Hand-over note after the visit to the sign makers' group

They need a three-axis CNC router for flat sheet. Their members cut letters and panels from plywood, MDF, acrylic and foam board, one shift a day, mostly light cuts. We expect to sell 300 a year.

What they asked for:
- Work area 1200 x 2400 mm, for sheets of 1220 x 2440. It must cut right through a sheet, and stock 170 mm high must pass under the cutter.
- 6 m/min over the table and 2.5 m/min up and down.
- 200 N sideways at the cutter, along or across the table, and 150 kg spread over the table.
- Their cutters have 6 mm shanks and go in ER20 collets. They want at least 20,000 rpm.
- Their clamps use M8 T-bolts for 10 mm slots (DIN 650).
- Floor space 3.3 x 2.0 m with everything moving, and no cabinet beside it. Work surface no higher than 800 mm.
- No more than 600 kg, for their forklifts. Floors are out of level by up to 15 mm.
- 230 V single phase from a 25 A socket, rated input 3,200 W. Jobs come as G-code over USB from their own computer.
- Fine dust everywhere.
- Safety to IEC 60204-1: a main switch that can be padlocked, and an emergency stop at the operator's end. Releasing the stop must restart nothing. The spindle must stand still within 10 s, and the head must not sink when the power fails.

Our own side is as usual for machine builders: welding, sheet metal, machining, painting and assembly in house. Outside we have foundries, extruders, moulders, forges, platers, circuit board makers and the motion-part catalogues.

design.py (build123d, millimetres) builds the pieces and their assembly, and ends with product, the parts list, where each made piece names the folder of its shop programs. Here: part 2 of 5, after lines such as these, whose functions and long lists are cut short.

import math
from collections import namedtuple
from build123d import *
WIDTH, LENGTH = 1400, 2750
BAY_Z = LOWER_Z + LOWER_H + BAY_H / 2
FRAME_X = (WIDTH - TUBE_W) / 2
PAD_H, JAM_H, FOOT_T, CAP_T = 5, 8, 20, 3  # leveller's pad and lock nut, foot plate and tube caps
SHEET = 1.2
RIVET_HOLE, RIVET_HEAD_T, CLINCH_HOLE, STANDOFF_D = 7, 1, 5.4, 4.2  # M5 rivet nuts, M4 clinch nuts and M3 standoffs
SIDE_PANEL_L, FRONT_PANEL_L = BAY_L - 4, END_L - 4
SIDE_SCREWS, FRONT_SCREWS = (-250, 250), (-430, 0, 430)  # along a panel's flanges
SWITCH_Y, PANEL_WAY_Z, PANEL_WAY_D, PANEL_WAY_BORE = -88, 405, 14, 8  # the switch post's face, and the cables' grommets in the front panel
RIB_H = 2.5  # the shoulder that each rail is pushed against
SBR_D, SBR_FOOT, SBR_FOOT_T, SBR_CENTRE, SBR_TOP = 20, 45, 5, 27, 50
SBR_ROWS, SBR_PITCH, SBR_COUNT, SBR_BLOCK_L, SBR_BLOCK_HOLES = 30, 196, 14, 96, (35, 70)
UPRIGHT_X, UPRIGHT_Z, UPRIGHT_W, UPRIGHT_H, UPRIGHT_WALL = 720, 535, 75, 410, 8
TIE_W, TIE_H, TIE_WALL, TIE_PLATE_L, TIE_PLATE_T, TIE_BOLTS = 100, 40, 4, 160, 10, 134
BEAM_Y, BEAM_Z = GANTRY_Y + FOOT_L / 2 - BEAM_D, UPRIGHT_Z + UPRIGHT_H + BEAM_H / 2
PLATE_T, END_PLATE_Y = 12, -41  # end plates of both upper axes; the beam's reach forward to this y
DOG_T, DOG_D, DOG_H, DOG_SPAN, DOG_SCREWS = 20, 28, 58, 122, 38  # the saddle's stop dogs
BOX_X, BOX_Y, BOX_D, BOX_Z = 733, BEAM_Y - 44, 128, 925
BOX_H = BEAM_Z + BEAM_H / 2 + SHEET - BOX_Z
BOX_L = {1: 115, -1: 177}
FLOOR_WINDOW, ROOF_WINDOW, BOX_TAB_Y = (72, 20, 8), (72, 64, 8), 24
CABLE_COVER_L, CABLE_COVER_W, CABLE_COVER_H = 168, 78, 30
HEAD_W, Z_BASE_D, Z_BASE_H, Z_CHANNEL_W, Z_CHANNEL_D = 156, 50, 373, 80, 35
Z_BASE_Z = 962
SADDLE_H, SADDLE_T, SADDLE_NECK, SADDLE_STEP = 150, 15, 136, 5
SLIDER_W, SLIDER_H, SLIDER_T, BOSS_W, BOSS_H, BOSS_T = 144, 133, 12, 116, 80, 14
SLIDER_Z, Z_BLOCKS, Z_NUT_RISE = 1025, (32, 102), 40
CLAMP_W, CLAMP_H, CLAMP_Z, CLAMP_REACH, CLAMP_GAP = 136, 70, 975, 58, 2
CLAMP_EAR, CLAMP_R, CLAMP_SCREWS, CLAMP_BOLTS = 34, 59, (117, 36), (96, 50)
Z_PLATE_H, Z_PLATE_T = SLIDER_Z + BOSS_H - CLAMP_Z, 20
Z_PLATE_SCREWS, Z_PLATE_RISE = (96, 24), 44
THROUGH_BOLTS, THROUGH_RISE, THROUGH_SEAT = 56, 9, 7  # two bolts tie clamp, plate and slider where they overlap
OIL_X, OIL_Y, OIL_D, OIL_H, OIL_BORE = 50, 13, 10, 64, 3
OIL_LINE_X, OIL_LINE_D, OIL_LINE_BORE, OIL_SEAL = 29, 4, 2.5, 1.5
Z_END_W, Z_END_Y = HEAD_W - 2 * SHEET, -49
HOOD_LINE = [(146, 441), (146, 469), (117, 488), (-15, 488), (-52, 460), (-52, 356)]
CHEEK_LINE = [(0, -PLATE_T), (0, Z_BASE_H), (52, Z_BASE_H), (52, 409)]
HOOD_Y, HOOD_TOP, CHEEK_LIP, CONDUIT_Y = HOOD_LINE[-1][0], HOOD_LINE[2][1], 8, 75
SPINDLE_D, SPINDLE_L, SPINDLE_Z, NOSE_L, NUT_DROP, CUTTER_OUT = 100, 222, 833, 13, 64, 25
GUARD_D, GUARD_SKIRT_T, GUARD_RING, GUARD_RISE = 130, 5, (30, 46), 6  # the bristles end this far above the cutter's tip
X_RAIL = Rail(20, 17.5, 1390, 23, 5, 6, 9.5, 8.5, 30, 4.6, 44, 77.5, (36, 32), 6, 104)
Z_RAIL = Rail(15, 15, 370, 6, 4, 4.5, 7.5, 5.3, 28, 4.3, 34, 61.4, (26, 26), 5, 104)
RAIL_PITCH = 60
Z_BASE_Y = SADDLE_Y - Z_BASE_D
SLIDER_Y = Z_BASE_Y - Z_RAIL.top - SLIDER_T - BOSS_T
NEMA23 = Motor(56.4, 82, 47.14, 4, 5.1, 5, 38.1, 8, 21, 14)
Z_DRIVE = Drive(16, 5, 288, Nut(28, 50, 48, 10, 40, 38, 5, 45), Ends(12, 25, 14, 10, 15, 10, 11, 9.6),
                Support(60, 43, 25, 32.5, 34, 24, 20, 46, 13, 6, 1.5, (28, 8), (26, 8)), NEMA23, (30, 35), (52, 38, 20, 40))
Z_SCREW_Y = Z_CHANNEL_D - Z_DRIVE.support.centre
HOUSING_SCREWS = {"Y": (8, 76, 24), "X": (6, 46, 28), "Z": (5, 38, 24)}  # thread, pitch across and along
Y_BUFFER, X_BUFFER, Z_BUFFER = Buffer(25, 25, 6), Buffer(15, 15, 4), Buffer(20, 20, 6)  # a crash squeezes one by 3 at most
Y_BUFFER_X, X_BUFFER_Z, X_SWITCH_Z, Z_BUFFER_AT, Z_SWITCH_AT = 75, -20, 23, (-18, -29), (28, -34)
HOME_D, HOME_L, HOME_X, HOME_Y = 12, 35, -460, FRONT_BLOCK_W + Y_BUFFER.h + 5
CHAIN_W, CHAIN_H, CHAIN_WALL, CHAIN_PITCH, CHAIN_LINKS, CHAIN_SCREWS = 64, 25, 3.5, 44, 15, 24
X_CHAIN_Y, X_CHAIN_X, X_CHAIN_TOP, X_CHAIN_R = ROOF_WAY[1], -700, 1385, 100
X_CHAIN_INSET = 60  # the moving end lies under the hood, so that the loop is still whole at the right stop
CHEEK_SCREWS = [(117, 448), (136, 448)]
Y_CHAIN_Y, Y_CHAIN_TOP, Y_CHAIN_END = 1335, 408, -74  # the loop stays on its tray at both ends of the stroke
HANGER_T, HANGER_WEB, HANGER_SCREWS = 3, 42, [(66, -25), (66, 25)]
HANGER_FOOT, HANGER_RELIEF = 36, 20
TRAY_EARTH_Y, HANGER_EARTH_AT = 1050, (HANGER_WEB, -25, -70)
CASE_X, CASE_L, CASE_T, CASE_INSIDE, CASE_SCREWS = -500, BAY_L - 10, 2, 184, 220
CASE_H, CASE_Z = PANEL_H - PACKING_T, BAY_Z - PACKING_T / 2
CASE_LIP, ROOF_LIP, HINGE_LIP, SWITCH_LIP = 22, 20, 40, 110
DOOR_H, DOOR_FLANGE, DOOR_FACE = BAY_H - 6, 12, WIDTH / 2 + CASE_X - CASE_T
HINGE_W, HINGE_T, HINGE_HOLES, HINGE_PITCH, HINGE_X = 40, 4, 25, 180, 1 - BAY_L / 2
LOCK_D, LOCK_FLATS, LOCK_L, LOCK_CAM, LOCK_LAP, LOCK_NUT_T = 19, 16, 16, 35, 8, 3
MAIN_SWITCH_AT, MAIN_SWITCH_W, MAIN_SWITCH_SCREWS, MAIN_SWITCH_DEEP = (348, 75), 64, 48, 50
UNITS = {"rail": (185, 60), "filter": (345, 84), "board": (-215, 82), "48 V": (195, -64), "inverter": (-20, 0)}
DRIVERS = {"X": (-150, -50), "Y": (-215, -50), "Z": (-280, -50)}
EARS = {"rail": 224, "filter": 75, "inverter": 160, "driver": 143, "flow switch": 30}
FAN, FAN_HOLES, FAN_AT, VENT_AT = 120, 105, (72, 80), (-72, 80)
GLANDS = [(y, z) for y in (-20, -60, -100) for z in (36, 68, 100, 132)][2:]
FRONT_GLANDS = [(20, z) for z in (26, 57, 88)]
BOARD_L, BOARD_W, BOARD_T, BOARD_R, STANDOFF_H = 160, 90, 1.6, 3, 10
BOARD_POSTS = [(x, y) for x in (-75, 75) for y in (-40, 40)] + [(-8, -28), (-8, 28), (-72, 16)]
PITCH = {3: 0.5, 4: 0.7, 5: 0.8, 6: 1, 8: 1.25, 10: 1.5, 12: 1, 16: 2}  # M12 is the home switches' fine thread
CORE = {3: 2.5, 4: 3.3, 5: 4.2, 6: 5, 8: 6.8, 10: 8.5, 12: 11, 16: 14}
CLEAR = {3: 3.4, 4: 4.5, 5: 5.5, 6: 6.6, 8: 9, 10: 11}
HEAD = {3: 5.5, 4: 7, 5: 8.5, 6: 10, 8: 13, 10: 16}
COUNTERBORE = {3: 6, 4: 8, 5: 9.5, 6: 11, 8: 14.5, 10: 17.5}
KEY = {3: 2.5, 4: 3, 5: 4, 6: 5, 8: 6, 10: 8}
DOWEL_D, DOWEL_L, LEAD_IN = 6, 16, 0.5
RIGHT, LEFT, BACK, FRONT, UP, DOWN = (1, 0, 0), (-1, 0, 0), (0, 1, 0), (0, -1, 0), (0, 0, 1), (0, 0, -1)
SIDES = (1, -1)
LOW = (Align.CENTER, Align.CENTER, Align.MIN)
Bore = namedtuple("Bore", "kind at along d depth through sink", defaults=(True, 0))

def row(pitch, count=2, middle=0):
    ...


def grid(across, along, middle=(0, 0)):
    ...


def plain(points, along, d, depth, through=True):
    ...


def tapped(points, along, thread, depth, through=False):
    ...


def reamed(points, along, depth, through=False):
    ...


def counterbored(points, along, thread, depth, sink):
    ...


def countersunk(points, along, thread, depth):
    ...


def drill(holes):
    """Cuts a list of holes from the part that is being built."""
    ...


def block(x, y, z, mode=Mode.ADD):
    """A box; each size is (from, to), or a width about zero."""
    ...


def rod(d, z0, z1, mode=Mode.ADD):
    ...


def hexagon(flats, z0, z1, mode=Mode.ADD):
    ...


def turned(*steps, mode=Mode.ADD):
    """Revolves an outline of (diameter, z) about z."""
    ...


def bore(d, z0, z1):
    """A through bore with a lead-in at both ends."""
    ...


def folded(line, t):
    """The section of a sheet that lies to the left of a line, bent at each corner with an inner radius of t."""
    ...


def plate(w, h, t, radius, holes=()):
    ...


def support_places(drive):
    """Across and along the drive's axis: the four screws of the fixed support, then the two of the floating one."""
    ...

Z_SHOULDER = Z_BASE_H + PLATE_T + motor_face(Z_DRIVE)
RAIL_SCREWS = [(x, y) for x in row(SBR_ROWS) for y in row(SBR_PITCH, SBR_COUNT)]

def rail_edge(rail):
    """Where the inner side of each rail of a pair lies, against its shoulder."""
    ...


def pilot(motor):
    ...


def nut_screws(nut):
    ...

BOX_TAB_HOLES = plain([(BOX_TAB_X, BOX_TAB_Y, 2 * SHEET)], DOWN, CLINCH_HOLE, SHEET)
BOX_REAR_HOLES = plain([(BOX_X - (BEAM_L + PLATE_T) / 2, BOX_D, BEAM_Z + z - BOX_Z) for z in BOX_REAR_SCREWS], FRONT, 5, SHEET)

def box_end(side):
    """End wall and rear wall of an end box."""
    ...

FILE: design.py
def make_left_box_end():
    """Comes off by three screws, for the X motor and the cables."""
    wall, root = -BOX_L[-1], 5 * SHEET
    with BuildPart() as end:
        add(box_end(-1))
        block((wall, wall + SHEET), (BOX_TAB_Y - 12, BOX_TAB_Y + 12), (0, root), Mode.SUBTRACT)
        extrude(Plane.XZ.offset(-BOX_TAB_Y) * folded([(wall, root), (wall, SHEET), (wall + 20, SHEET)], SHEET), 10, both=True)
        drill(BOX_TAB_HOLES + BOX_REAR_HOLES)
        with BuildSketch(Plane.YZ.offset(wall)):  # air for the X motor
            with Locations((BOX_D / 2 - 8, BOX_H / 2)), GridLocations(0, 14, 1, 7):
                SlotOverall(70, 5)
        extrude(amount=SHEET, mode=Mode.SUBTRACT)
    return end.part


def make_cable_cover():
    half, relief = CABLE_COVER_W / 2, 2.5 * SHEET
    with BuildPart() as cover:
        extrude(Plane.YZ.offset(relief) * folded([(half, 0), (half, CABLE_COVER_H), (-half, CABLE_COVER_H), (-half, 0)], SHEET),
                CABLE_COVER_L - relief, RIGHT)
        extrude(Plane.XZ * folded([(20, CABLE_COVER_H), (0, CABLE_COVER_H), (0, 0)], SHEET), half - relief, both=True)
    return cover.part


HANGER_DROP = UPRIGHT_Z - Y_CHAIN_TOP
HANGER_TOP_HOLES = plain([(x, y, -HANGER_T) for x, y in HANGER_SCREWS], UP, CLEAR[4], HANGER_T)
HANGER_NUT_HOLES = plain([(x, Y_CHAIN_END + CHAIN_PITCH / 2, -HANGER_DROP - HANGER_T) for x in row(CHAIN_SCREWS)], UP, CLINCH_HOLE, HANGER_T)
HANGER_EARTH_HOLES = plain([HANGER_EARTH_AT], RIGHT, CLEAR[4], HANGER_T)


def make_chain_hanger():
    """Carries the Y chain's moving end under the cross-tie; its foot ends with the end link, so that the next link can bend down."""
    line = [(HANGER_WEB + 38, 0), (HANGER_WEB, 0), (HANGER_WEB, -HANGER_DROP), (-CHAIN_W / 2, -HANGER_DROP)]
    with BuildPart() as hanger:
        extrude(Plane.XZ.offset(-Y_CHAIN_END) * folded(line, HANGER_T), TIE_W / 2 - 8 - Y_CHAIN_END, BACK)
        with BuildSketch(Plane.YZ):
            with Locations((Y_CHAIN_END + HANGER_FOOT, HANGER_RELIEF - HANGER_DROP)):
                RectangleRounded(TIE_W, 2 * HANGER_RELIEF, HANGER_T, align=(Align.MIN, Align.MAX))
        extrude(amount=CHAIN_W, both=True, mode=Mode.SUBTRACT)
        drill(HANGER_TOP_HOLES + HANGER_NUT_HOLES + HANGER_EARTH_HOLES)
    return hanger.part


# ---------------------------------------------------------------- head

X_BLOCKS = grid(X_RAIL.block_l + 0.5, X_RAIL.span)
Z_BASE_BOLTS = [(x, z) for x in row(62) for z in (-20, 52)]  # from the middle of the saddle
Z_BASE_DOWELS = (-38, 52)
SADDLE_SEAT = 5  # metal under the heads of the blocks' screws
SADDLE_BLOCK_HOLES = counterbored([(x, 0, z) for at in X_BLOCKS for x, z in grid(*X_RAIL.holes, at)],
                                  BACK, X_RAIL.screw, SADDLE_T, SADDLE_T - SADDLE_SEAT)
SADDLE_NUT_HOLES = counterbored([(x, 0, z) for z, x in grid(*HOUSING_SCREWS["X"][1:])], BACK, 6, SADDLE_T, 8)
SADDLE_DOG_HOLES = counterbored([(x, 0, z) for x, z in grid(DOG_SPAN, DOG_SCREWS)], BACK, 6, SADDLE_T, 8)
SADDLE_HOLES = (SADDLE_BLOCK_HOLES + SADDLE_NUT_HOLES + SADDLE_DOG_HOLES + tapped([(x, 0, z) for x, z in Z_BASE_BOLTS], BACK, 8, SADDLE_T, True)
                + reamed([(0, 0, z) for z in Z_BASE_DOWELS], BACK, DOWEL_L / 2))


def make_saddle():
    """Stands on the four X blocks; its rebates clear the guide strips' lips."""
    with BuildPart() as saddle:
        block(HEAD_W, (SADDLE_STEP, SADDLE_T), SADDLE_H)
        block(HEAD_W, (0, SADDLE_STEP), SADDLE_NECK)
        drill(SADDLE_HOLES)
    return saddle.part


SADDLE_RISE = BEAM_Z - Z_BASE_Z
Z_END_SCREWS = grid(112, 25, (0, 25.5))
Z_BASE_BOLT_HOLES = counterbored([(x, Z_CHANNEL_D, SADDLE_RISE + z) for x, z in Z_BASE_BOLTS], BACK, 8, Z_BASE_D - Z_CHANNEL_D, 8.5)
Z_BASE_HOLES = (
    Z_BASE_BOLT_HOLES + reamed([(0, Z_CHANNEL_D, SADDLE_RISE + z) for z in Z_BASE_DOWELS], BACK, Z_BASE_D - Z_CHANNEL_D, True)
    + tapped([(x, 0, z) for x in row(Z_RAIL.span) for z in row(RAIL_PITCH, Z_RAIL.count, Z_BASE_H / 2)], BACK, Z_RAIL.screw, 12)
    + tapped([(u, Z_CHANNEL_D, Z_SHOULDER - v) for u, v in support_places(Z_DRIVE)], BACK, Z_DRIVE.support.screw, Z_BASE_D - Z_CHANNEL_D, True))
Z_BASE_END_HOLES = (tapped([(x, y, 0) for x, y in Z_END_SCREWS], UP, 6, 13)
                    + tapped([(x, y, Z_BASE_H) for x, y in Z_END_SCREWS], DOWN, 6, 13))


def make_z_base():
    with BuildPart() as base:
        block(HEAD_W, (0, Z_BASE_D), (0, Z_BASE_H))
        block(2 * rail_edge(Z_RAIL), (-RIB_H, 0), (0, Z_BASE_H))  # the rails' shoulders
        block(Z_CHANNEL_W, (-RIB_H, Z_CHANNEL_D), (0, Z_BASE_H), Mode.SUBTRACT)
        drill(Z_BASE_HOLES + Z_BASE_END_HOLES)
    return base.part


def edge_holes(places):
    return [Bore("tapped", (s * Z_END_W / 2, y, PLATE_T / 2), (-s, 0, 0), 4, 9, False) for s in SIDES for y in places]


HOOD_SCREWS_TOP, HOOD_SCREWS_LOW = (-25, 26), (-25,)
Z_FOOT_BOLT_HOLES = counterbored([(x, y, 0) for x, y in Z_END_SCREWS], UP, 6, PLATE_T, 6.5)
Z_FOOT_HOLES = Z_FOOT_BOLT_HOLES + tapped([(*Z_BUFFER_AT, 0)], UP, Z_BUFFER.stud, PLATE_T, True) + edge_holes(HOOD_SCREWS_LOW)
Z_TOP_BOLT_HOLES = counterbored([(x, y, PLATE_T) for x, y in Z_END_SCREWS], DOWN, 6, PLATE_T, 6.5)
Z_TOP_HOLES = (Z_TOP_BOLT_HOLES + edge_holes(HOOD_SCREWS_TOP) + tapped([(*Z_BUFFER_AT, PLATE_T)], DOWN, Z_BUFFER.stud, PLATE_T, True)
               + tapped([(*Z_SWITCH_AT, PLATE_T)], DOWN, HOME_D, PLATE_T, True)
               + tapped([(x, y, PLATE_T) for x, y in grid(NEMA23.pitch, NEMA23.pitch, (0, Z_SCREW_Y))], DOWN, NEMA23.screw, PLATE_T, True))


def make_z_foot_plate():
    with BuildPart() as foot:
        block(Z_END_W, (Z_END_Y, Z_BASE_D), (0, PLATE_T))
        fillet(foot.edges().filter_by(Axis.Z), 2)
        drill(Z_FOOT_HOLES)
    return foot.part


KEY_WAY_X, KEY_WAY_W, KEY_WAY_D = 9.5, 10, 6.5


def make_z_motor_plate():
    """NEMA 23 face; the coupling's upper screw and its key pass through a groove in the underside."""
    with BuildPart() as top:
        block(Z_END_W, (Z_END_Y, Z_BASE_D), (0, PLATE_T))
        fillet(top.edges().filter_by(Axis.Z), 2)
        with Locations((0, Z_SCREW_Y, 0)):
            bore(pilot(NEMA23), 0, PLATE_T)
        block(tuple(row(KEY_WAY_W, 2, KEY_WAY_X)), (Z_END_Y, Z_SCREW_Y), (0, KEY_WAY_D), Mode.SUBTRACT)
        drill(Z_TOP_HOLES)
    return top.part


SLIDER_D = BOSS_T + SLIDER_T
SLIDER_SEAT = 6  # metal under the heads of the blocks' screws
SLIDER_BLOCK_HOLES = counterbored([(x, 0, z) for u in row(Z_RAIL.span) for v in Z_BLOCKS for x, z in grid(*Z_RAIL.holes, (u, v))],
                                  BACK, Z_RAIL.screw, SLIDER_D, SLIDER_D - SLIDER_SEAT)
SLIDER_NUT_HOLES = counterbored([(x, 0, z) for x, z in grid(*HOUSING_SCREWS["Z"][1:], (0, Z_NUT_RISE))], BACK, 5, SLIDER_D, 8.5)
OIL_RISE = Z_NUT_RISE + (Z_DRIVE.housing[3] + Z_DRIVE.nut.flange_t) / 2  # level with the port in the Z nut's flange
SLIDER_HOLES = (SLIDER_BLOCK_HOLES + SLIDER_NUT_HOLES + plain([(OIL_LINE_X, 0, OIL_RISE)], BACK, CLEAR[OIL_LINE_D], SLIDER_D)
                + tapped([(x, 0, z) for x, z in grid(*Z_PLATE_SCREWS, (0, Z_PLATE_RISE))], BACK, 8, 17)
                + tapped([(x, 0, THROUGH_RISE) for x in row(THROUGH_BOLTS)], BACK, 6, 16))


def make_z_slider():
    """Stands on the four Z blocks; its boss reaches out between the bellows."""
    with BuildPart() as slider:
        block(SLIDER_W, (BOSS_T, SLIDER_D), (0, SLIDER_H))
        block(BOSS_W, (0, BOSS_T), (0, BOSS_H))
        drill(SLIDER_HOLES)
    return slider.part


SLIDER_RISE = SLIDER_Z - CLAMP_Z
CLAMP_BOLT_PLACES = grid(*CLAMP_BOLTS, (0, CLAMP_H / 2))
THROUGH_PLACES = [(x, SLIDER_RISE + THROUGH_RISE) for x in row(THROUGH_BOLTS)]
Z_PLATE_FRONT_HOLES = counterbored([(x, 0, z) for x, z in grid(*Z_PLATE_SCREWS, (0, SLIDER_RISE + Z_PLATE_RISE))], BACK, 8, Z_PLATE_T, 8.5)
Z_PLATE_CLAMP_HOLES = countersunk([(x, Z_PLATE_T, z) for x, z in CLAMP_BOLT_PLACES], FRONT, 8, Z_PLATE_T)
# The oil runs down from the pipe, across a plugged drilling, and back into the line, which an O-ring seals
OIL_LEVEL, OIL_GLAND_D, OIL_GLAND_DEEP, OIL_PLUG_L = SLIDER_RISE + OIL_RISE, 6.5, 2, 5
OIL_PLUG_AT, OIL_OUTLET = (CLAMP_W / 2, OIL_Y, OIL_LEVEL), (OIL_LINE_X, Z_PLATE_T, OIL_LEVEL)
OIL_MOUTHS = (tapped([(OIL_X, OIL_Y, Z_PLATE_H)], DOWN, 6, Z_PLATE_H - OIL_LEVEL - 3 * PITCH[6]) + tapped([OIL_PLUG_AT], LEFT, 5, 7)
              + plain([OIL_OUTLET], FRONT, CLEAR[OIL_LINE_D], Z_PLATE_T - OIL_Y + 3, False))
OIL_WAYS = (plain([OIL_PLUG_AT], LEFT, CORE[5], CLAMP_W / 2 - OIL_LINE_X, False)
            + [Bore("spot face", OIL_OUTLET, FRONT, OIL_GLAND_D, OIL_GLAND_DEEP, False)])
Z_PLATE_HOLES = Z_PLATE_FRONT_HOLES + Z_PLATE_CLAMP_HOLES + plain([(x, 0, z) for x, z in THROUGH_PLACES], BACK, CLEAR[6], Z_PLATE_T) + OIL_MOUTHS


def make_z_plate():
    with BuildPart() as front:
        block(CLAMP_W, (0, Z_PLATE_T), (0, Z_PLATE_H))
        drill(Z_PLATE_HOLES)
        drill(OIL_WAYS)
    return front.part


PINCH_PLACES = grid(*CLAMP_SCREWS, (0, CLAMP_H / 2))
BOND_HOLES = tapped([(58, 40, CLAMP_H)], DOWN, 4, 10)  # earths the head
THROUGH_Y, THROUGH_SINK = CLAMP_REACH - THROUGH_SEAT, 15
THROUGH_HOLES = plain([(x, THROUGH_Y, z) for x, z in THROUGH_PLACES], BACK, CLEAR[6], THROUGH_SEAT)
THROUGH_SINKS = [Bore("spot face", (x, THROUGH_Y - THROUGH_SINK, z), BACK, COUNTERBORE[6], THROUGH_SINK, False) for x, z in THROUGH_PLACES]
CLAMP_BODY_HOLES = (BOND_HOLES + THROUGH_HOLES + tapped([(x, CLAMP_REACH, z) for x, z in CLAMP_BOLT_PLACES], FRONT, 8, 17)
                    + tapped([(x, CLAMP_GAP / 2, z) for x, z in PINCH_PLACES], BACK, 6, 15))
CLAMP_CAP_HOLES = counterbored([(x, -CLAMP_EAR, z) for x, z in PINCH_PLACES], BACK, 6, CLAMP_EAR - CLAMP_GAP / 2, 6.5)


def make_clamp_body():
    """Half of the seat for a spindle of 100 mm, about the spindle's axis."""
    with BuildPart() as body:
        block(CLAMP_W, (CLAMP_GAP / 2, CLAMP_REACH), (0, CLAMP_H))
        rod(SPINDLE_D, 0, CLAMP_H, Mode.SUBTRACT)
        drill(THROUGH_SINKS)
        drill(CLAMP_BODY_HOLES)
    return body.part


def clamp_cap_outline():
    with BuildSketch() as outline:
        Circle(CLAMP_R)
        Rectangle(CLAMP_W, 2 * CLAMP_EAR)
        split(bisect_by=Plane.XZ.offset(CLAMP_GAP / 2))
        fillet([v for v in outline.vertices().group_by(Axis.Y)[0] if abs(v.X) < CLAMP_R], 11)
        Circle(SPINDLE_D / 2, mode=Mode.SUBTRACT)
    return outline.sketch


def make_clamp_cap():
    with BuildPart() as cap:
        extrude(clamp_cap_outline(), CLAMP_H, UP)
        drill(CLAMP_CAP_HOLES)
    return cap.part


OIL_THREAD_L, OIL_CUP_D, OIL_CUP_H, OIL_RELIEF = 8, CORE[6], 50, (4.7, 2)


def make_oil_pipe():
    """Brings the Z nut's oil nipple up beside the spindle, where a gun reaches it."""
    with BuildPart() as pipe:
        rod(OIL_D, 0, OIL_H)
        rod(6, -OIL_THREAD_L, 0)
        ends = pipe.edges().filter_by(GeomType.CIRCLE).sort_by(Axis.Z)
        chamfer([ends[0], ends[-1]], 0.5)
        add(make_ring(OIL_D, OIL_RELIEF[0], -OIL_RELIEF[1], 0), mode=Mode.SUBTRACT)
        rod(OIL_BORE, -OIL_THREAD_L, OIL_H, Mode.SUBTRACT)
        floor = OIL_H - OIL_CUP_H
        turned((0, floor - 0.3 * OIL_CUP_D), (OIL_CUP_D, floor), (OIL_CUP_D, OIL_H), (0, OIL_H), mode=Mode.SUBTRACT)
        rod(6, OIL_H - OIL_THREAD_L, OIL_H, Mode.SUBTRACT)  # M6 for the nipple
    return pipe.part


def make_hood():
    with BuildPart() as hood:
        extrude(Plane.YZ * folded(HOOD_LINE, SHEET), Z_END_W / 2, both=True)
        drill(plain([(0, CONDUIT_Y, HOOD_TOP)], DOWN, 25.3, SHEET))  # M25 conduit fitting
    return hood.part


def cheek_holes(side):
    places = [(y, Z_BASE_H + PLATE_T / 2) for y in HOOD_SCREWS_TOP] + [(y, -PLATE_T / 2) for y in HOOD_SCREWS_LOW]
    return plain([(0, y, z) for y, z in places], (-side, 0, 0), CLEAR[4], SHEET)


def cheek():
    """The hood's right side, outer face on x = 0. It runs down beside the bellows, which its lip keeps in."""
    brow = HOOD_LINE[-1][1]
    with BuildPart() as side:
        with BuildSketch(Plane.YZ) as outline:
            Polygon(*CHEEK_LINE, *HOOD_LINE, (HOOD_Y + 4, brow), (HOOD_Y + 4, -PLATE_T), align=None)
            fillet([v for v in outline.vertices() if v.Y > HOOD_LINE[0][1] + 1], 2 * SHEET)
        extrude(amount=-SHEET)
        extrude(Plane.XY.offset(-PLATE_T) * folded([(-CHEEK_LIP, HOOD_Y), (0, HOOD_Y), (0, HOOD_Y + 10)], SHEET), brow + PLATE_T - 1.5, UP)
        drill(cheek_holes(1))
    return side.part


CHEEK_NUT_HOLES = plain([(-SHEET, y, z) for y, z in CHEEK_SCREWS], RIGHT, CLINCH_HOLE, SHEET)


def make_right_cheek():
    with BuildPart() as side:
        add(cheek())
        drill(CHEEK_NUT_HOLES)
    return side.part


def make_left_cheek():
    with BuildPart() as side:
        add(cheek())
        mirror(about=Plane.YZ, mode=Mode.REPLACE)
    return side.part


CHAIN_BRACKET_T, CHAIN_BRACKET_Y = 2, (-32, 20)
CHAIN_BRACKET_SIDE_HOLES = plain([(CHAIN_BRACKET_T, Z_BASE_Y + y - X_CHAIN_Y, Z_BASE_Z + z - X_CHAIN_TOP) for y, z in CHEEK_SCREWS],
                                 LEFT, CLEAR[4], CHAIN_BRACKET_T)
CHAIN_BRACKET_NUT_HOLES = plain([(-X_CHAIN_INSET - CHAIN_PITCH / 2, y, CHAIN_BRACKET_T) for y in row(CHAIN_SCREWS)],
                                DOWN, CLINCH_HOLE, CHAIN_BRACKET_T)


def make_chain_bracket():
    """Hangs the X chain's moving end under the hood."""
    near, far = CHAIN_BRACKET_Y
    line = [(-X_CHAIN_INSET - 36, 0), (CHAIN_BRACKET_T, 0), (CHAIN_BRACKET_T, 32)]
    with BuildPart() as bracket:
        extrude(Plane.XZ.offset(-near) * folded(line, CHAIN_BRACKET_T), far - near, BACK)
        drill(CHAIN_BRACKET_SIDE_HOLES + CHAIN_BRACKET_NUT_HOLES)
    return bracket.part


# ---------------------------------------------------------------- electrics box

UNIT_SCREWS = ([(x, UNITS["rail"][1]) for x in row(EARS["rail"], 2, UNITS["rail"][0])]
               + [(UNITS["filter"][0], y) for y in row(EARS["filter"], 2, UNITS["filter"][1])]
               + [(UNITS["inverter"][0], y) for y in row(EARS["inverter"], 2, UNITS["inverter"][1])]
               + [(x, v) for x, y in DRIVERS.values() for v in row(EARS["driver"], 2, y)])
MOTOR_SUPPLY_SCREWS = grid(150, 50)
CASE_END_X = CASE_L / 2 - 14
CASE_ROOF_HOLES, CASE_FLOOR_HOLES = [plain([(x, s * (CASE_H / 2 - CASE_T), FRAME_X + CASE_X - CASE_T) for x in SIDE_SCREWS], (0, s, 0), 6, CASE_T)
                                     for s in SIDES]
CASE_END_HOLES = plain([(x, y, -CASE_T) for x, y in grid(2 * CASE_END_X, CASE_SCREWS)], UP, CLEAR[4], CASE_T)
CASE_MOTOR_SUPPLY_HOLES = plain([(x + UNITS["48 V"][0], y + UNITS["48 V"][1], -CASE_T) for x, y in MOTOR_SUPPLY_SCREWS], UP, CLEAR[4], CASE_T)
CASE_EARTH_HOLES = plain([(56, -10, 0)], DOWN, CLEAR[4], CASE_T)
CASE_NUT_HOLES = plain([(x, y, -CASE_T) for x, y in UNIT_SCREWS], UP, CLINCH_HOLE, CASE_T)
CASE_POST_HOLES = plain([(x + UNITS["board"][0], y + UNITS["board"][1], 0) for x, y in BOARD_POSTS], DOWN, STANDOFF_D, CASE_T)
CASE_LIP_HOLES = plain([(CASE_END_X - CASE_L / 2, y, CASE_T) for y in row(CASE_SCREWS)], DOWN, CLINCH_HOLE, CASE_T)
BOARD_SCREW_HOLES = plain([(x, y, BOARD_T) for x, y in BOARD_POSTS], DOWN, 3.2, BOARD_T)


def make_electrics_box():
    """Back wall, roof and floor, with lips for the door's seal; the back wall's inner face lies on z = 0."""
    half = CASE_H / 2
    side = [(half, -CASE_T), (half, CASE_INSIDE), (half - ROOF_LIP, CASE_INSIDE)]
    with BuildPart() as box:
        extrude(Plane.YZ * folded([(-y, z) for y, z in side[::-1]] + side, CASE_T), CASE_L / 2, both=True)
        drill(CASE_ROOF_HOLES + CASE_FLOOR_HOLES + CASE_END_HOLES + CASE_MOTOR_SUPPLY_HOLES)
        drill(CASE_NUT_HOLES + CASE_POST_HOLES + CASE_EARTH_HOLES)
    return box.part


def filter_nut_holes(middle):
    return plain([(0, y, z) for y, z in grid(FAN_HOLES, FAN_HOLES, middle)], LEFT, CLINCH_HOLE, CASE_T)


FAN_GRILLE = -FAN_AT[0], FAN_AT[1]
FAN_WALL_HOLES, VENT_WALL_HOLES = filter_nut_holes(FAN_GRILLE), filter_nut_holes(VENT_AT)


def case_wall(lip, glands, grille):
    """An end wall, outer face on x = 0, with lips for the back wall and the door, and a grille before its filter."""
    half, bend = CASE_H / 2 - CASE_T - 0.3, 2 * CASE_T
    with BuildPart() as wall:
        extrude(Plane.XZ * folded([(-CASE_LIP, 0), (0, 0), (0, CASE_INSIDE - bend)], CASE_T), half - CASE_T, both=True)
        extrude(Plane.XZ * folded([(0, bend), (0, CASE_INSIDE), (-lip, CASE_INSIDE)], CASE_T), half + CASE_T - ROOF_LIP, both=True)
        block((-CASE_T, 0), 2 * half, (bend, CASE_INSIDE - bend))
        drill(CASE_LIP_HOLES + filter_nut_holes(grille) + plain([(0, y, z) for y, z in glands], LEFT, 16.2, CASE_T))  # M16 glands
        with BuildSketch(Plane.YZ):
            for z in row(9, 12):
                with Locations((grille[0], grille[1] + z)):
                    SlotOverall(round(2 * math.sqrt((FAN / 2 - 5) ** 2 - z ** 2)), 6)
        extrude(amount=-CASE_T, mode=Mode.SUBTRACT)
    return wall.part


def make_vent_wall():
    """Its wide lip carries the main switch, and the door's lock catches behind it."""
    switch = MAIN_SWITCH_AT[0] - CASE_L / 2, MAIN_SWITCH_AT[1]
    with BuildPart() as wall:
        add(case_wall(SWITCH_LIP, FRONT_GLANDS, VENT_AT))
        drill(plain([(*switch, CASE_INSIDE)], DOWN, 12, CASE_T)
              + plain([(x, y, CASE_INSIDE) for x, y in grid(MAIN_SWITCH_SCREWS, MAIN_SWITCH_SCREWS, switch)], DOWN, CLEAR[4], CASE_T))
    return wall.part


def make_fan_wall():
    return case_wall(HINGE_LIP, [(-y, z) for y, z in GLANDS], FAN_GRILLE)


LOCK_X = CASE_L / 2 - SWITCH_LIP - LOCK_CAM + LOCK_LAP
DOOR_HINGE_HOLES = plain([(HINGE_X + HINGE_HOLES / 2, y, 0) for at in row(HINGE_PITCH) for y in row(HINGE_HOLES, 2, at)], DOWN, RIVET_HOLE, CASE_T)
DOOR_EARTH_HOLES = plain([(-330, 0, -CASE_T)], UP, CLEAR[4], CASE_T)


def make_door():
    """Its face lies on z = 0; the main switch's handle stands in its window."""
    half = DOOR_H / 2
    with BuildPart() as door:
        extrude(Plane.YZ * folded([(half, -DOOR_FLANGE), (half, 0), (-half, 0), (-half, -DOOR_FLANGE)], CASE_T), SIDE_PANEL_L / 2, both=True)
        drill(DOOR_HINGE_HOLES + DOOR_EARTH_HOLES)
        with BuildSketch():
            with Locations((LOCK_X, 0)):  # cam lock 19 x 16
                Circle(LOCK_D / 2 + 0.1)
                Rectangle(2 * LOCK_D, LOCK_FLATS + 0.2, mode=Mode.INTERSECT)
            with Locations((MAIN_SWITCH_AT[0], MAIN_SWITCH_AT[1] + CASE_Z - BAY_Z)):
                RectangleRounded(MAIN_SWITCH_W + 6, MAIN_SWITCH_W + 6, 6)
        extrude(amount=-CASE_T, mode=Mode.SUBTRACT)
    return door.part


def make_control_board():
    return plate(BOARD_L, BOARD_W, BOARD_T, BOARD_R, BOARD_SCREW_HOLES)


# ---------------------------------------------------------------- bought parts: fasteners, mostly

BUTTON = {3: (5.7, 1.65, 2), 4: (7.6, 2.2, 2.5), 5: (9.5, 2.75, 3), 10: (17.5, 5.5, 6)}  # ISO 7380 head, height and key


def make_screw(standard, d, length):
    with BuildPart() as screw:
        shank = [(0, -length), (d - PITCH[d], -length), (d, PITCH[d] / 2 - length)]
        if standard == "ISO4762":
            turned(*shank, (d, 0), (HEAD[d], 0), (HEAD[d], d), (0, d))
            hexagon(KEY[d], d / 2, d, Mode.SUBTRACT)
        elif standard == "ISO10642":
            turned(*shank, (d, -0.62 * d), (2.24 * d, 0), (0, 0))
            hexagon(KEY[d] - 1, -d / 2, 0, Mode.SUBTRACT)
        else:
            head, height, key = BUTTON[d]
            turned(*shank, (d, 0), (head, 0), (0.9 * head, 0.4 * height), (head / 2, height), (0, height))
            hexagon(key, height / 3, height, Mode.SUBTRACT)
    return screw.part


def make_ring(outer, inner, z0, z1):
    with BuildPart() as ring:
        rod(outer, z0, z1)
        if inner:
            rod(inner, z0, z1, Mode.SUBTRACT)
    return ring.part


def make_nut(thread, flats, height):
    with BuildPart() as nut:
        hexagon(flats, 0, height)
        rod(thread, 0, height, Mode.SUBTRACT)
    return nut.part


def make_dowel():
    with BuildPart() as dowel:
        rod(DOWEL_D, 0, DOWEL_L)
        chamfer(dowel.edges().filter_by(GeomType.CIRCLE), LEAD_IN)
    return dowel.part


RIVET_THREAD = (-6.5, -12)


def make_rivet_nut():
    """As sold; setting folds its knurled neck to a collar behind the wall."""
    neck, end = RIVET_THREAD
    with BuildPart() as nut:
        turned((5, end), (6.1, end), (6.9, end + 0.4), (6.9, 0), (10, 0), (10, RIVET_HEAD_T), (5.6, RIVET_HEAD_T), (5.6, neck), (5, neck))
    return nut.part


def make_clinch_nut():
    with BuildPart() as nut:
        turned((4, -0.9), (CLINCH_HOLE, -0.9), (CLINCH_HOLE, 0), (7.9, 0), (7.9, 2), (4, 2))
    return nut.part


def make_oil_plug():
    with BuildPart() as plug:
        turned((0, -OIL_PLUG_L), (4, -OIL_PLUG_L), (5, 0.5 - OIL_PLUG_L), (5, 0), (0, 0))
        hexagon(2.5, -2, 0, Mode.SUBTRACT)
    return plug.part


def make_oil_seal():
    with BuildPart() as ring:
        Torus((OIL_LINE_D + OIL_SEAL) / 2, OIL_SEAL / 2)
    return ring.part


NIPPLE_THREAD = 5.5


def make_nipple():
    with BuildPart() as nipple:
        turned((2.5, -NIPPLE_THREAD), (6, -NIPPLE_THREAD), (6, 3), (4.9, 4.4), (4.9, 5.8), (6.5, 6.8), (6.5, 7.9), (3.2, 10.5), (0, 10.5), (0, 3), (2.5, 3))
        add(make_nut(5, 7, 3))
    return nipple.part


def make_leveller():
    with BuildPart() as foot:
        turned((0, 0), (45, 0), (45, 3), (30, PAD_H), (16, PAD_H), (16, 60), (0, 60))
    return foot.part


def make_buffer(size):
    d, height, stud = size
    with BuildPart() as buffer:
        rod(d, 0, height)
        fillet(buffer.edges().sort_by(Axis.Z)[-1], 1.5)
        rod(stud, -10, 0)
    return buffer.part



SBR_HOLES = plain([(x, y, SBR_FOOT_T) for x, y in RAIL_SCREWS], DOWN, CLEAR[5], SBR_FOOT_T)
SBR_BLOCK_TAPS = tapped([(x, y, SBR_TOP) for x, y in grid(*SBR_BLOCK_HOLES)], DOWN, 6, 12)


def flush_nipples(*places):
    """Cuts the funnels of a block's sunk grease nipples, DIN 3405."""
    with Locations(*[Plane(at, z_dir=inward) for at, inward in places]):
        Cone(2.5, 1, 1.5, align=LOW, mode=Mode.SUBTRACT)


def make_y_rail():
    with BuildPart() as rail:
        with BuildSketch(Plane.XZ):
            Rectangle(SBR_FOOT, SBR_FOOT_T, align=(Align.CENTER, Align.MIN))
            Polygon((-9.5, SBR_FOOT_T), (9.5, SBR_FOOT_T), (4, 19), (-4, 19), align=None)
            with Locations((0, SBR_CENTRE)):
                Circle(SBR_D / 2)
        extrude(amount=LENGTH / 2, both=True)
        drill(SBR_HOLES)
    return rail.part


def make_y_block():
    with BuildPart() as bush:
        with BuildSketch(Plane.XZ):
            with Locations((0, SBR_TOP)):
                Rectangle(48, 39, align=(Align.CENTER, Align.MAX))
            with Locations((0, SBR_CENTRE)):
                Circle(SBR_D / 2 + 0.02, mode=Mode.SUBTRACT)
            Polygon((-10, 10), (10, 10), (4.5, 20), (-4.5, 20), align=None, mode=Mode.SUBTRACT)
        extrude(amount=SBR_BLOCK_L / 2, both=True)
        flush_nipples(*[((0, s * SBR_BLOCK_L / 2, SBR_TOP - 5), (0, -s, 0)) for s in SIDES])
        drill(SBR_BLOCK_TAPS)
    return bush.part

def rail_section(rail, play=0):
    with BuildSketch() as section:
        Rectangle(rail.w + 2 * play, rail.h + play, align=(Align.CENTER, Align.MIN))
        with Locations(*[(x, 0.6 * rail.h) for x in row(rail.w + 2)]):
            Circle(rail.w / 5 - play, mode=Mode.SUBTRACT)
    return section.sketch


def rail_holes(rail):
    return plain([(x, 0, rail.h - rail.sink) for x in row(RAIL_PITCH, rail.count)], DOWN, rail.hole, rail.h - rail.sink)


def block_taps(rail):
    return tapped([(x, y, rail.top) for x, y in grid(*rail.holes)], DOWN, rail.screw, rail.deep)


def make_profile_rail(rail):
    with BuildPart() as bar:
        extrude(Plane.YZ * rail_section(rail), rail.length / 2, both=True)
        drill(rail_holes(rail))
        drill(plain([hole.at for hole in rail_holes(rail)], UP, rail.head, rail.sink))
    return bar.part


def make_rail_block(rail):
    with BuildPart() as carriage:
        block(0.65 * rail.block_l, rail.block_w, (rail.gap, rail.top))
        block(rail.block_l, rail.block_w - 1, (rail.gap, rail.top - 0.5))  # ball returns and wipers
        extrude(Plane.YZ * rail_section(rail, 0.02), rail.block_l, both=True, mode=Mode.SUBTRACT)
        flush_nipples(*[((s * rail.block_l / 2, 0, rail.top - 6), (-s, 0, 0)) for s in SIDES])
        drill(block_taps(rail))
    return carriage.part


def circlip_t(drive):
    return 1.2 if drive.ends.tail > 17 else 1


def make_ball_screw(drive):
    e, groove = drive.ends, drive.length + drive.support.radial[1]
    neck, tip, tail, land = -e.plain - e.thread, -e.plain - e.thread - e.drive_l, drive.length + e.tail_l, groove + circlip_t(drive) + 0.1
    with BuildPart() as screw:
        turned((0, tip), (e.drive - 1, tip), (e.drive, tip + 0.5), (e.drive, neck), (e.journal, neck), (e.journal, 0), (drive.d, 0),
               (drive.d, drive.length), (e.tail, drive.length), (e.tail, groove), (e.groove, groove), (e.groove, land),
               (e.tail, land), (e.tail, tail - 0.5), (e.tail - 1, tail), (0, tail))
    return screw.part


def nut_holes(drive):
    face = -drive.housing[3] / 2 - drive.nut.flange_t
    return plain([(x, y, face) for x, y in nut_screws(drive.nut)], UP, CLEAR[drive.nut.screw], drive.nut.flange_t)


def nut_port(drive):
    """The M6 oil port: in the rim of the Z nut's flange, and in the face of the others."""
    n, face = drive.nut, -drive.housing[3] / 2 - drive.nut.flange_t
    if drive is Z_DRIVE:
        return tapped([(-n.flange_d / 2, 0, face + n.flange_t / 2)], RIGHT, 6, 7, True)
    return tapped([(-n.circle / 2, 0, face)], UP, 6, 7, True)


def make_ball_nut(drive):
    """About the middle of its housing."""
    n, face = drive.nut, -drive.housing[3] / 2 - drive.nut.flange_t
    with BuildPart() as nut:
        rod(n.flange_d, face, face + n.flange_t)
        block(n.flange_d, n.flats, (face, face + n.flange_t), Mode.INTERSECT)
        rod(n.d, face, face + n.length)
        rod(drive.d + 0.06, face, face + n.length, Mode.SUBTRACT)
        drill(nut_holes(drive) + nut_port(drive))
        drill(plain([(0, 0, face + 6)], LEFT, OIL_BORE, n.circle / 2))
    return nut.part


ELBOW_REACH, OIL_LINE_L = OIL_LINE_X - Z_DRIVE.nut.flange_d / 2, Z_BASE_Y + Z_SCREW_Y - SLIDER_Y + 5


def make_oil_line():
    """An elbow that screws into the Z nut along -z, with its tube along x."""
    with BuildPart() as line:
        block(8, 8, (0, ELBOW_REACH + 4))
        rod(6, -NIPPLE_THREAD, 0)
        with Locations(Plane((0, 0, ELBOW_REACH), z_dir=RIGHT)):
            rod(OIL_LINE_D, 0, OIL_LINE_L)
            rod(OIL_LINE_BORE, 0, OIL_LINE_L, Mode.SUBTRACT)
        rod(OIL_BORE, -NIPPLE_THREAD, ELBOW_REACH + 2, Mode.SUBTRACT)
    return line.part


def support_holes(drive):
    s = drive.support
    return counterbored([(u, s.shoulder - s.centre, v) for u, v in support_places(drive)], FRONT, s.screw, s.shoulder, s.sink)


def bearing_size(drive, fixed):
    """Outside, bore, width and middle of a support's bearings."""
    s = drive.support
    if fixed:
        return s.thrust[0], drive.ends.journal, 2 * s.thrust[1], -drive.ends.plain / 2
    return s.radial[0], drive.ends.tail, s.radial[1], drive.length + s.radial[1] / 2


def make_support(drive, fixed):
    s, (outer, bore, width, middle) = drive.support, bearing_size(drive, fixed)
    length = s.fixed_l if fixed else s.free_l
    with BuildPart() as housing:
        with Locations((0, 0, middle)):
            block(s.w, (-s.centre, s.shoulder - s.centre), length)
            block(s.boss_w, (-s.centre, s.h - s.centre), length)
            rod(outer - 4 * fixed, -length / 2, length / 2, Mode.SUBTRACT)
            rod(outer, -width / 2, width / 2, Mode.SUBTRACT)
        drill(support_holes(drive)[:4] if fixed else support_holes(drive)[4:])
    return housing.part


def make_outer_race(drive, fixed):
    """Outer rings with their balls: an angular contact pair, or one deep groove bearing."""
    outer, bore, width, middle = bearing_size(drive, fixed)
    mean, ball = (outer + bore) / 2, (outer - bore) / 4
    with BuildPart() as race:
        with BuildSketch(Plane.XZ):
            with Locations((outer / 2, middle)):
                Rectangle(0.7 * ball, width, align=(Align.MAX, Align.CENTER))
            with Locations(*[(mean / 2, z) for z in row(width / 2, 1 + fixed, middle)]):
                Circle(ball / 2)
        revolve(axis=Axis.Z)
    return race.part


def make_inner_race(drive, fixed):
    """Inner rings; at the fixed end with the collars that the lock nut clamps."""
    outer, bore, width, middle = bearing_size(drive, fixed)
    mean, ball = (outer + bore) / 2, (outer - bore) / 4
    with BuildPart() as race:
        with BuildSketch(Plane.XZ):
            with Locations((bore / 2, middle)):
                Rectangle(0.7 * ball, drive.ends.plain if fixed else width, align=(Align.MIN, Align.CENTER))
            with Locations(*[(mean / 2, z) for z in row(width / 2, 1 + fixed, middle)]):
                Circle(ball / 2 + 0.03, mode=Mode.SUBTRACT)
        revolve(axis=Axis.Z)
    return race.part


def make_lock_nut(drive):
    e = drive.ends
    with BuildPart() as nut:
        rod(1.8 * e.journal, -e.plain - e.thread + 4, -e.plain)
        block(1.5 * e.journal, 1.5 * e.journal, (-e.plain - e.thread, -e.plain), Mode.INTERSECT)
        rod(e.journal, -e.plain - e.thread, -e.plain, Mode.SUBTRACT)
    return nut.part


def make_circlip(drive):
    groove = drive.length + drive.support.radial[1]
    with BuildPart() as clip:
        add(make_ring(1.25 * drive.ends.tail, drive.ends.groove, groove, groove + circlip_t(drive)))
        block(2, (0, drive.d), (groove, groove + 2), Mode.SUBTRACT)
    return clip.part


def coupling_middle(drive):
    """The coupling stops on the end of the screw's thread."""
    return -drive.ends.plain - drive.ends.thread - drive.coupling[1] / 2


def coupling_holes(drive):
    """The clamping screws of both hubs, then their threads beyond the slit."""
    d, length = drive.coupling
    size, places = 5 if d > 30 else 4, row(length - d / 3, 2, coupling_middle(drive))
    return (counterbored([(0.32 * d, d / 2, z) for z in places], FRONT, size, d / 2, d / 2 - size)
            + tapped([(0.32 * d, -0.5, z) for z in places], FRONT, size, 0.45 * d, True))


def make_coupling(drive):
    d, length = drive.coupling
    with BuildPart() as coupling:
        with Locations((0, 0, coupling_middle(drive))):
            add(make_ring(d - 3, 0.45 * d, -3, 3))  # spider
            for s, bore in ((1, drive.ends.drive), (-1, drive.motor.shaft)):
                rod(d, s * 3, s * length / 2)
                rod(bore, 0, s * length / 2, Mode.SUBTRACT)
                block((0, d), 1, (0, s * length / 2), Mode.SUBTRACT)  # clamping slit
        drill(coupling_holes(drive))
    return coupling.part


def motor_holes(motor):
    return plain([(x, y, -motor.flange) for x, y in grid(motor.pitch, motor.pitch)], UP, motor.hole, motor.flange)


MOTOR_PLUG = (16, 9, 8)


def motor_socket(motor):
    return Plane((0, -motor.side / 2, motor.rear - motor.length), x_dir=RIGHT, z_dir=FRONT).location


def make_motor_plug():
    w, h, deep = MOTOR_PLUG
    with BuildPart() as plug:
        block(w, h, (0, deep))
        block(4, (0, h / 2 + 1), (0, deep))  # key
    return plug.part


def make_stator(motor):
    """The flange lies on z = 0, and the lead leaves toward -y."""
    notch = motor.side - motor.pitch + HEAD[motor.screw] + 2
    with BuildPart() as stator:
        block(motor.side, motor.side, (-motor.length, 0))
        fillet(stator.edges().filter_by(Axis.Z), 4)
        with BuildSketch(Plane.XY.offset(-motor.flange)):
            with Locations(*grid(motor.side, motor.side)):
                RectangleRounded(notch, notch, HEAD[motor.screw] / 2)
        extrude(amount=-motor.length, mode=Mode.SUBTRACT)
        rod(motor.pilot, 0, 1.6)
        with Locations(motor_socket(motor)):
            block(MOTOR_PLUG[0] + 4, MOTOR_PLUG[1] + 4, (0, 5))
            add(make_motor_plug(), mode=Mode.SUBTRACT)
        rod(motor.shaft + 0.06, 3 - motor.length, 2, Mode.SUBTRACT)
        rod(0.55 * motor.side + 0.4, 13.9 - motor.length, -13.9, Mode.SUBTRACT)
        drill(motor_holes(motor))
    return stator.part


def make_rotor(motor):
    with BuildPart() as rotor:
        rod(motor.shaft, 4 - motor.length, motor.reach)
        rod(0.55 * motor.side, 14 - motor.length, -14)
    return rotor.part


# ---------------------------------------------------------------- bought parts: spindle, bellows and chains

HOSE_PORTS, PORT_H, PLUG_H = [(14, -35), (-14, -35)], 26, 36
COLLET_NUT_L, CUTTER_D, CUTTER_L, HOSE_BORE = 20, 6, 50, 6


def spindle_shaft_outline(play):
    return [(0, -NOSE_L - 1), (30 + play, -NOSE_L - 1), (30 + play, 50 - play), (46 + 6 * play, 50 - play),
            (46 + 6 * play, 160 + play), (15 + play, 160 + play), (15 + play, 190 + play), (0, 190 + play)]


def make_key_socket(d):
    with BuildPart() as socket:
        hexagon(KEY[d], -d / 2, 0)
    return socket.part


def make_spindle():
    with BuildPart() as body:
        r, top = SPINDLE_D, SPINDLE_L
        turned((0, -NOSE_L), (62, -NOSE_L), (66, -NOSE_L + 2), (66, 0), (r - 4, 0), (r, 2), (r, 24), (r - 1, 24.5), (r, 25),
               (r, top - 9), (r - 1, top - 8.5), (r, top - 8), (r, top - 2), (r - 4, top), (0, top))
        add(make_spindle_shaft(0.06), mode=Mode.SUBTRACT)
        for face, radius, d in ((Plane.XY.offset(top), 42, 5), (Plane.YX.offset(NOSE_L), 24, 4)):  # screws of the rear cap and the nose cover
            with Locations(face), PolarLocations(radius, 4, 45):
                add(make_ring(COUNTERBORE[d], HEAD[d], -d, 0), mode=Mode.SUBTRACT)
                add(make_key_socket(d), mode=Mode.SUBTRACT)
        for x, y in HOSE_PORTS:
            with Locations((x, y, top)):
                add(make_nut(HOSE_BORE, 13, 8))
                add(make_ring(12, HOSE_BORE, 8, PORT_H))
        rod(20, top, top + 8)  # GX20 socket
    return body.part


def make_spindle_shaft(play=0):
    nose = COLLET_NUT_L / 4 - NUT_DROP
    with BuildPart() as shaft:
        turned(*spindle_shaft_outline(play))
        turned((20, nose), (25, nose), (25, -NOSE_L - 1), (0, -NOSE_L - 1), (0, nose + 36), (13, nose + 36), (13, nose + 25))  # ER20 seat
        for s in SIDES:
            block((s * 10.5, s * 15), 30, (-NOSE_L - 14, -NOSE_L - 4), Mode.SUBTRACT)  # spanner flats
    return shaft.part


def make_collet():
    nose = COLLET_NUT_L / 4 - NUT_DROP
    with BuildPart() as collet:
        turned((CUTTER_D - 0.02, -NUT_DROP), (14, -NUT_DROP), (20, nose - 1), (20, nose), (13, nose + 25), (CUTTER_D - 0.02, nose + 25))
        for angle, slit in ((0, (-NUT_DROP, nose + 20)), (45, (nose, nose + 25))):
            with PolarLocations(6, 4, angle):
                block(12, 0.6, slit, Mode.SUBTRACT)
    return collet.part


def make_collet_nut():
    top, seat = COLLET_NUT_L - NUT_DROP, COLLET_NUT_L / 4 - NUT_DROP - 1
    with BuildPart() as nut:
        turned((14, -NUT_DROP), (30, -NUT_DROP), (34, 2 - NUT_DROP), (34, top), (25, top), (25, seat), (20, seat))
        with PolarLocations(20, 6):
            block(10, 20, (-NUT_DROP, top - 9), Mode.SUBTRACT)
    return nut.part


def make_cutter():
    tip = -NUT_DROP - CUTTER_OUT
    with BuildPart() as cutter:
        turned((0, tip), (0.4, tip), (CUTTER_D, tip + 10), (CUTTER_D, tip + CUTTER_L), (0, tip + CUTTER_L))
        block((0, CUTTER_D), CUTTER_D, (tip, tip + 13), Mode.SUBTRACT)
    return cutter.part


def make_cutter_guard():
    """A split ring on the spindle with a skirt of bristles; it slides up for a change of cutter."""
    (low, top), end, radius = GUARD_RING, GUARD_RISE - NUT_DROP - CUTTER_OUT, GUARD_D / 2
    inner = GUARD_D - 2 * GUARD_SKIRT_T
    with BuildPart() as guard:
        turned((SPINDLE_D, low), (SPINDLE_D, top), (GUARD_D, top), (GUARD_D, end), (inner, end), (inner, low))
        block(16, (-radius - 11, 5 - radius), (low, top))
        block(2, (-GUARD_D, 0), (low, top), Mode.SUBTRACT)  # clamping slit
        with Locations(Plane((8, -radius - 5, (low + top) / 2), z_dir=RIGHT)):  # thumb screw
            rod(5, -16, 0)
            rod(14, 0, 10)
    return guard.part


def make_spindle_plug():
    with BuildPart() as plug:
        turned((20, 0), (24, 0), (24, 12), (19, 13), (19, 26), (14, PLUG_H), (0, PLUG_H), (0, 8), (20, 8))
    return plug.part


def make_bellows(length, depth, width, folds):
    """Pleated along x between two end stiffeners, with its crests on y = 0."""
    cloth, end = 0.6, 1.5
    pleats = [(x, (depth - cloth) * (k % 2)) for k, x in enumerate(row((length - 2 * end) / folds, folds + 1, length / 2))]
    with BuildPart() as bellows:
        with BuildSketch():
            Polygon(*pleats, *[(x, y + cloth) for x, y in pleats[::-1]], align=None)
            with Locations(*[(x, depth / 2) for x in (end / 2, length - end / 2)]):
                Rectangle(end, depth)
        extrude(amount=width / 2, both=True)
    return bellows.part


COMB_L, COMB_W, COMB_Z, BUNDLE_TOP, TIE_STRAP = 12, 55, (6, 8.4), 16.6, (4.8, 1.3)
CHAIN_END_HOLES = plain([(CHAIN_PITCH / 2, y, 2.5) for y in row(CHAIN_SCREWS)], DOWN, CLEAR[4], 2.5)


def make_chain_link(end=False):
    """Runs from x = 0; the pins on its inner cheeks snap into the next link. An end link is open, with screw holes and a tongue."""
    cheek, lap, pin = CHAIN_WALL / 2, 12, 6
    with BuildPart() as link:
        block((0, CHAIN_PITCH - 0.5), CHAIN_W, (0, CHAIN_H))
        chamfer(link.edges().filter_by(Axis.Y).group_by(Axis.Z)[-1], 2.5)
        block((0, lap), CHAIN_W - 2 * cheek, (0, CHAIN_H), Mode.SUBTRACT)
        block((lap, CHAIN_PITCH + lap - 0.5), CHAIN_W - 2 * cheek, (2, CHAIN_H - 2))
        with Locations(Plane.XZ * Pos(CHAIN_PITCH + lap / 2, CHAIN_H / 2)):
            Cylinder(pin / 2, CHAIN_W - 2 * cheek + 1.2)
        with Locations(Plane.XZ * Pos(lap / 2, CHAIN_H / 2)):
            Cylinder(pin / 2 + 0.05, CHAIN_W, mode=Mode.SUBTRACT)
        block((0, 2 * CHAIN_PITCH), CHAIN_W - 2 * CHAIN_WALL, (2.5, CHAIN_H if end else CHAIN_H - CHAIN_WALL), Mode.SUBTRACT)
        block((CHAIN_PITCH - 8, 2 * CHAIN_PITCH), CHAIN_W - 2 * CHAIN_WALL, (0, CHAIN_H), Mode.SUBTRACT)
        if end:
            drill(CHAIN_END_HOLES)
            block((-COMB_L, lap + 3), COMB_W, COMB_Z)
            block((lap, lap + 3), COMB_W, (0, COMB_Z[1]))
    return link.part


def make_cable_tie():
    """Binds the cables to an end link's tongue, which takes their pull."""
    w, t = TIE_STRAP
    with BuildPart() as tie:
        with BuildSketch(Plane.YZ):
            with Locations((0, (COMB_Z[0] + BUNDLE_TOP) / 2)):
                RectangleRounded(COMB_W + 2 * t, BUNDLE_TOP - COMB_Z[0] + 2 * t, t)
                Rectangle(COMB_W, BUNDLE_TOP - COMB_Z[0], mode=Mode.SUBTRACT)
        extrude(amount=w / 2, both=True)
        block(7.9, 8, (BUNDLE_TOP, BUNDLE_TOP + 5.6))
    return tie.part


def make_grommet(window):
    """Rubber edging round a window in the sheet."""
    w, h, r = window
    with BuildPart() as edging:
        add(plate(w, h, SHEET, r))
        with Locations((0, 0, -1.5), (0, 0, SHEET)):
            add(plate(w + 6, h + 6, 1.5, r + 3))
        with Locations((0, 0, -1.5)):
            add(plate(w - 3, h - 3, SHEET + 3, r - 1.5), mode=Mode.SUBTRACT)
    return edging.part


def make_panel_grommet():
    """Rubber edging round a cable's hole in the front panel; its tapered end is pressed in from the front."""
    lip, d, hole = PANEL_WAY_D + 6, PANEL_WAY_BORE, PANEL_WAY_D
    with BuildPart() as grommet:
        turned((d, -1.5), (lip, -1.5), (lip, 0), (hole, 0), (hole, SHEET), (hole + 1, SHEET), (hole - 1, SHEET + 2), (d, SHEET + 2))
    return grommet.part



GLAND_H, GLAND_THREAD, CLIP_RISE = 25, 8, 7
CONDUIT_D, CONDUIT_BORE, FITTING_H, FITTING_SEAT = 25, 20, 30, 8  # corrugated conduit AD 25
EARTH_WASHER_T, EARTH_NUT_H = 0.5, 3.2
STOP_DEEP, KEY_DEEP, CONTACTS_L = 47, 45, 38
UNIT_SIZES = {"breaker": (36, 82, 70), "contactor": (45, 76, 86), "terminals": (40, 48, 44), "fuses": (24, 58, 52),
              "filter": (50, 62, 40), "24 V": (55, 90, 100), "48 V": (225, 124, 41), "inverter": (100, 146, 130), "driver": (52, 132, 97),
              "flow switch": (60, 20, 20)}
HAT_W, HAT_H, HAT_L, EAR_T = 35, 7.5, 240, 2  # top-hat rail to EN 60715
FAN_T, FILTER_T, MAT_D, GRID_T = 25, 10, 114, 2
PUMP, PUMP_Y, LID_T = (70, 90, 80), -200, 3
LID_WAYS = {"flow": (0, PUMP_Y - 20), "return": (40, PUMP_Y + 200), "lead": (-20, PUMP_Y + 25)}


def make_gland(thread, flats, height, bore):
    with BuildPart() as gland:
        turned((0, -GLAND_THREAD), (thread, -GLAND_THREAD), (thread, 7), (flats + 2, 7), (flats + 2, height - 6),
               (bore + 5, height), (0, height))
        hexagon(flats, 0, 4)
        rod(bore, -GLAND_THREAD, height, Mode.SUBTRACT)
    return gland.part


def make_conduit_fitting():
    with BuildPart() as fitting:
        turned((0, -GLAND_THREAD), (25, -GLAND_THREAD), (25, 0), (31, 0), (31, FITTING_H - 3), (28, FITTING_H), (0, FITTING_H))
        hexagon(32, 0, 5)
        rod(CONDUIT_BORE, -GLAND_THREAD, FITTING_H, Mode.SUBTRACT)
        rod(CONDUIT_D + 0.2, FITTING_SEAT, FITTING_H, Mode.SUBTRACT)
    return fitting.part


def make_switch_collar(height, lug=False):
    with BuildPart() as collar:
        turned((0, -13), (22, -13), (22, 0), (30, 0), (30, height - 1.5), (27, height), (18.2, height), (18.2, 2), (0, 2))
        if lug:
            block(3, (10, 12.7), (-SHEET, 0))
    return collar.part


def make_stop_head():
    with BuildPart() as head:
        rod(40, 18, 31)
        fillet(head.edges().sort_by(Axis.Z)[-1], 8)
        rod(18, 2, 18)
    return head.part


def make_key_lock():
    with BuildPart() as lock:
        rod(18, 2, 11)
        with BuildSketch(Plane.YZ):
            with Locations((0, 13)):
                Rectangle(8, 4)
            with Locations((0, 23)):
                RectangleRounded(20, 16, 6)
        extrude(amount=1, both=True)
    return lock.part


def make_contacts(blocks, deep):
    with BuildPart() as contacts:
        block(30, 30, (-19, -13))
        with GridLocations(10, 0, blocks, 1):
            block(9.7, CONTACTS_L, (-deep, -19))
    return contacts.part


MAIN_SWITCH_PLATE_T, MAIN_SWITCH_SHAFT = 6, 6
MAIN_SWITCH_HOLES = plain([(x, y, MAIN_SWITCH_PLATE_T) for x, y in grid(MAIN_SWITCH_SCREWS, MAIN_SWITCH_SCREWS)], DOWN, CLEAR[4], MAIN_SWITCH_PLATE_T)
MAIN_SWITCH_TAPS = tapped([(x, y, -CASE_T) for x, y in grid(MAIN_SWITCH_SCREWS, MAIN_SWITCH_SCREWS)], DOWN, 4, 12)


def make_main_switch():
    with BuildPart() as switch:
        with Locations((0, 0, -CASE_T - MAIN_SWITCH_DEEP)):
            add(plate(MAIN_SWITCH_W - 6, MAIN_SWITCH_W - 6, MAIN_SWITCH_DEEP, 3))
        block(MAIN_SWITCH_SHAFT, MAIN_SWITCH_SHAFT, (-12, 0), Mode.SUBTRACT)
        drill(MAIN_SWITCH_TAPS)
    return switch.part


def make_main_switch_plate():
    return plate(MAIN_SWITCH_W, MAIN_SWITCH_W, MAIN_SWITCH_PLATE_T, 3, MAIN_SWITCH_HOLES + plain([(0, 0, 0)], UP, 8, MAIN_SWITCH_PLATE_T))


def make_main_switch_handle():
    """A collar keeps it in its plate, and its square shaft turns the switch."""
    with BuildPart() as handle:
        block(MAIN_SWITCH_SHAFT, MAIN_SWITCH_SHAFT, (-12, 0))
        rod(11, -CASE_T, 0)
        rod(7.9, 0, MAIN_SWITCH_PLATE_T)
        with Locations((0, 0, MAIN_SWITCH_PLATE_T)):
            rod(38, 0, 4)
            add(plate(10, 44, 26, 4))
        drill(plain([(-5, 0, 22)], RIGHT, 8, 10))  # for a padlock
    return handle.part


def hinge_holes(side):
    return countersunk([(side * HINGE_HOLES / 2, y, HINGE_T) for y in row(HINGE_HOLES)], DOWN, 5, HINGE_T)


def make_hinge_leaf(side):
    """The post's leaf (side -1) has the outer knuckles and the pin, the door's leaf the middle knuckle."""
    half, pin = HINGE_W / 2, Plane((0, 0, HINGE_T), z_dir=BACK)
    with BuildPart() as leaf:
        block((side * (HINGE_T + 0.2), side * half), HINGE_W, (0, HINGE_T))
        for span in [(0.03 - half / 2, half / 2 - 0.03)] if side > 0 else [(s * half / 2, s * half) for s in SIDES]:
            block((0, side * half), span, (0, HINGE_T))
            with Locations(pin):
                rod(2 * HINGE_T, *span)
        with Locations(pin):
            rod(HINGE_T + 0.06 * (side > 0), -half, half, Mode.SUBTRACT if side > 0 else Mode.ADD)
        drill(hinge_holes(side))
    return leaf.part


def make_lock_barrel():
    with BuildPart() as barrel:
        rod(LOCK_D, -LOCK_L, 0)
        block(LOCK_D, LOCK_FLATS, (-LOCK_L, 0), Mode.INTERSECT)
        turned((0, 0), (23, 0), (23, 1.5), (21, 2.5), (0, 2.5))
        rod(13.06, -LOCK_L, 2.5, Mode.SUBTRACT)
    return barrel.part


def make_lock_cam():
    grip = -LOCK_L - 0.2
    with BuildPart() as cam:
        rod(13, grip, 2.5)
        block(2.3, 7.8, (2 - LOCK_L, 2.5), Mode.SUBTRACT)
        with Locations((LOCK_CAM / 2 - 4, 0, grip - 2)):
            add(plate(LOCK_CAM + 8, 16, 2, 4))
        hexagon(8, grip - 5.5, grip - 2)
    return cam.part


def make_barrel_nut():
    with BuildPart() as nut:
        hexagon(22, -CASE_T - LOCK_NUT_T, -CASE_T)
        rod(LOCK_D + 0.1, -LOCK_L, 0, Mode.SUBTRACT)
    return nut.part
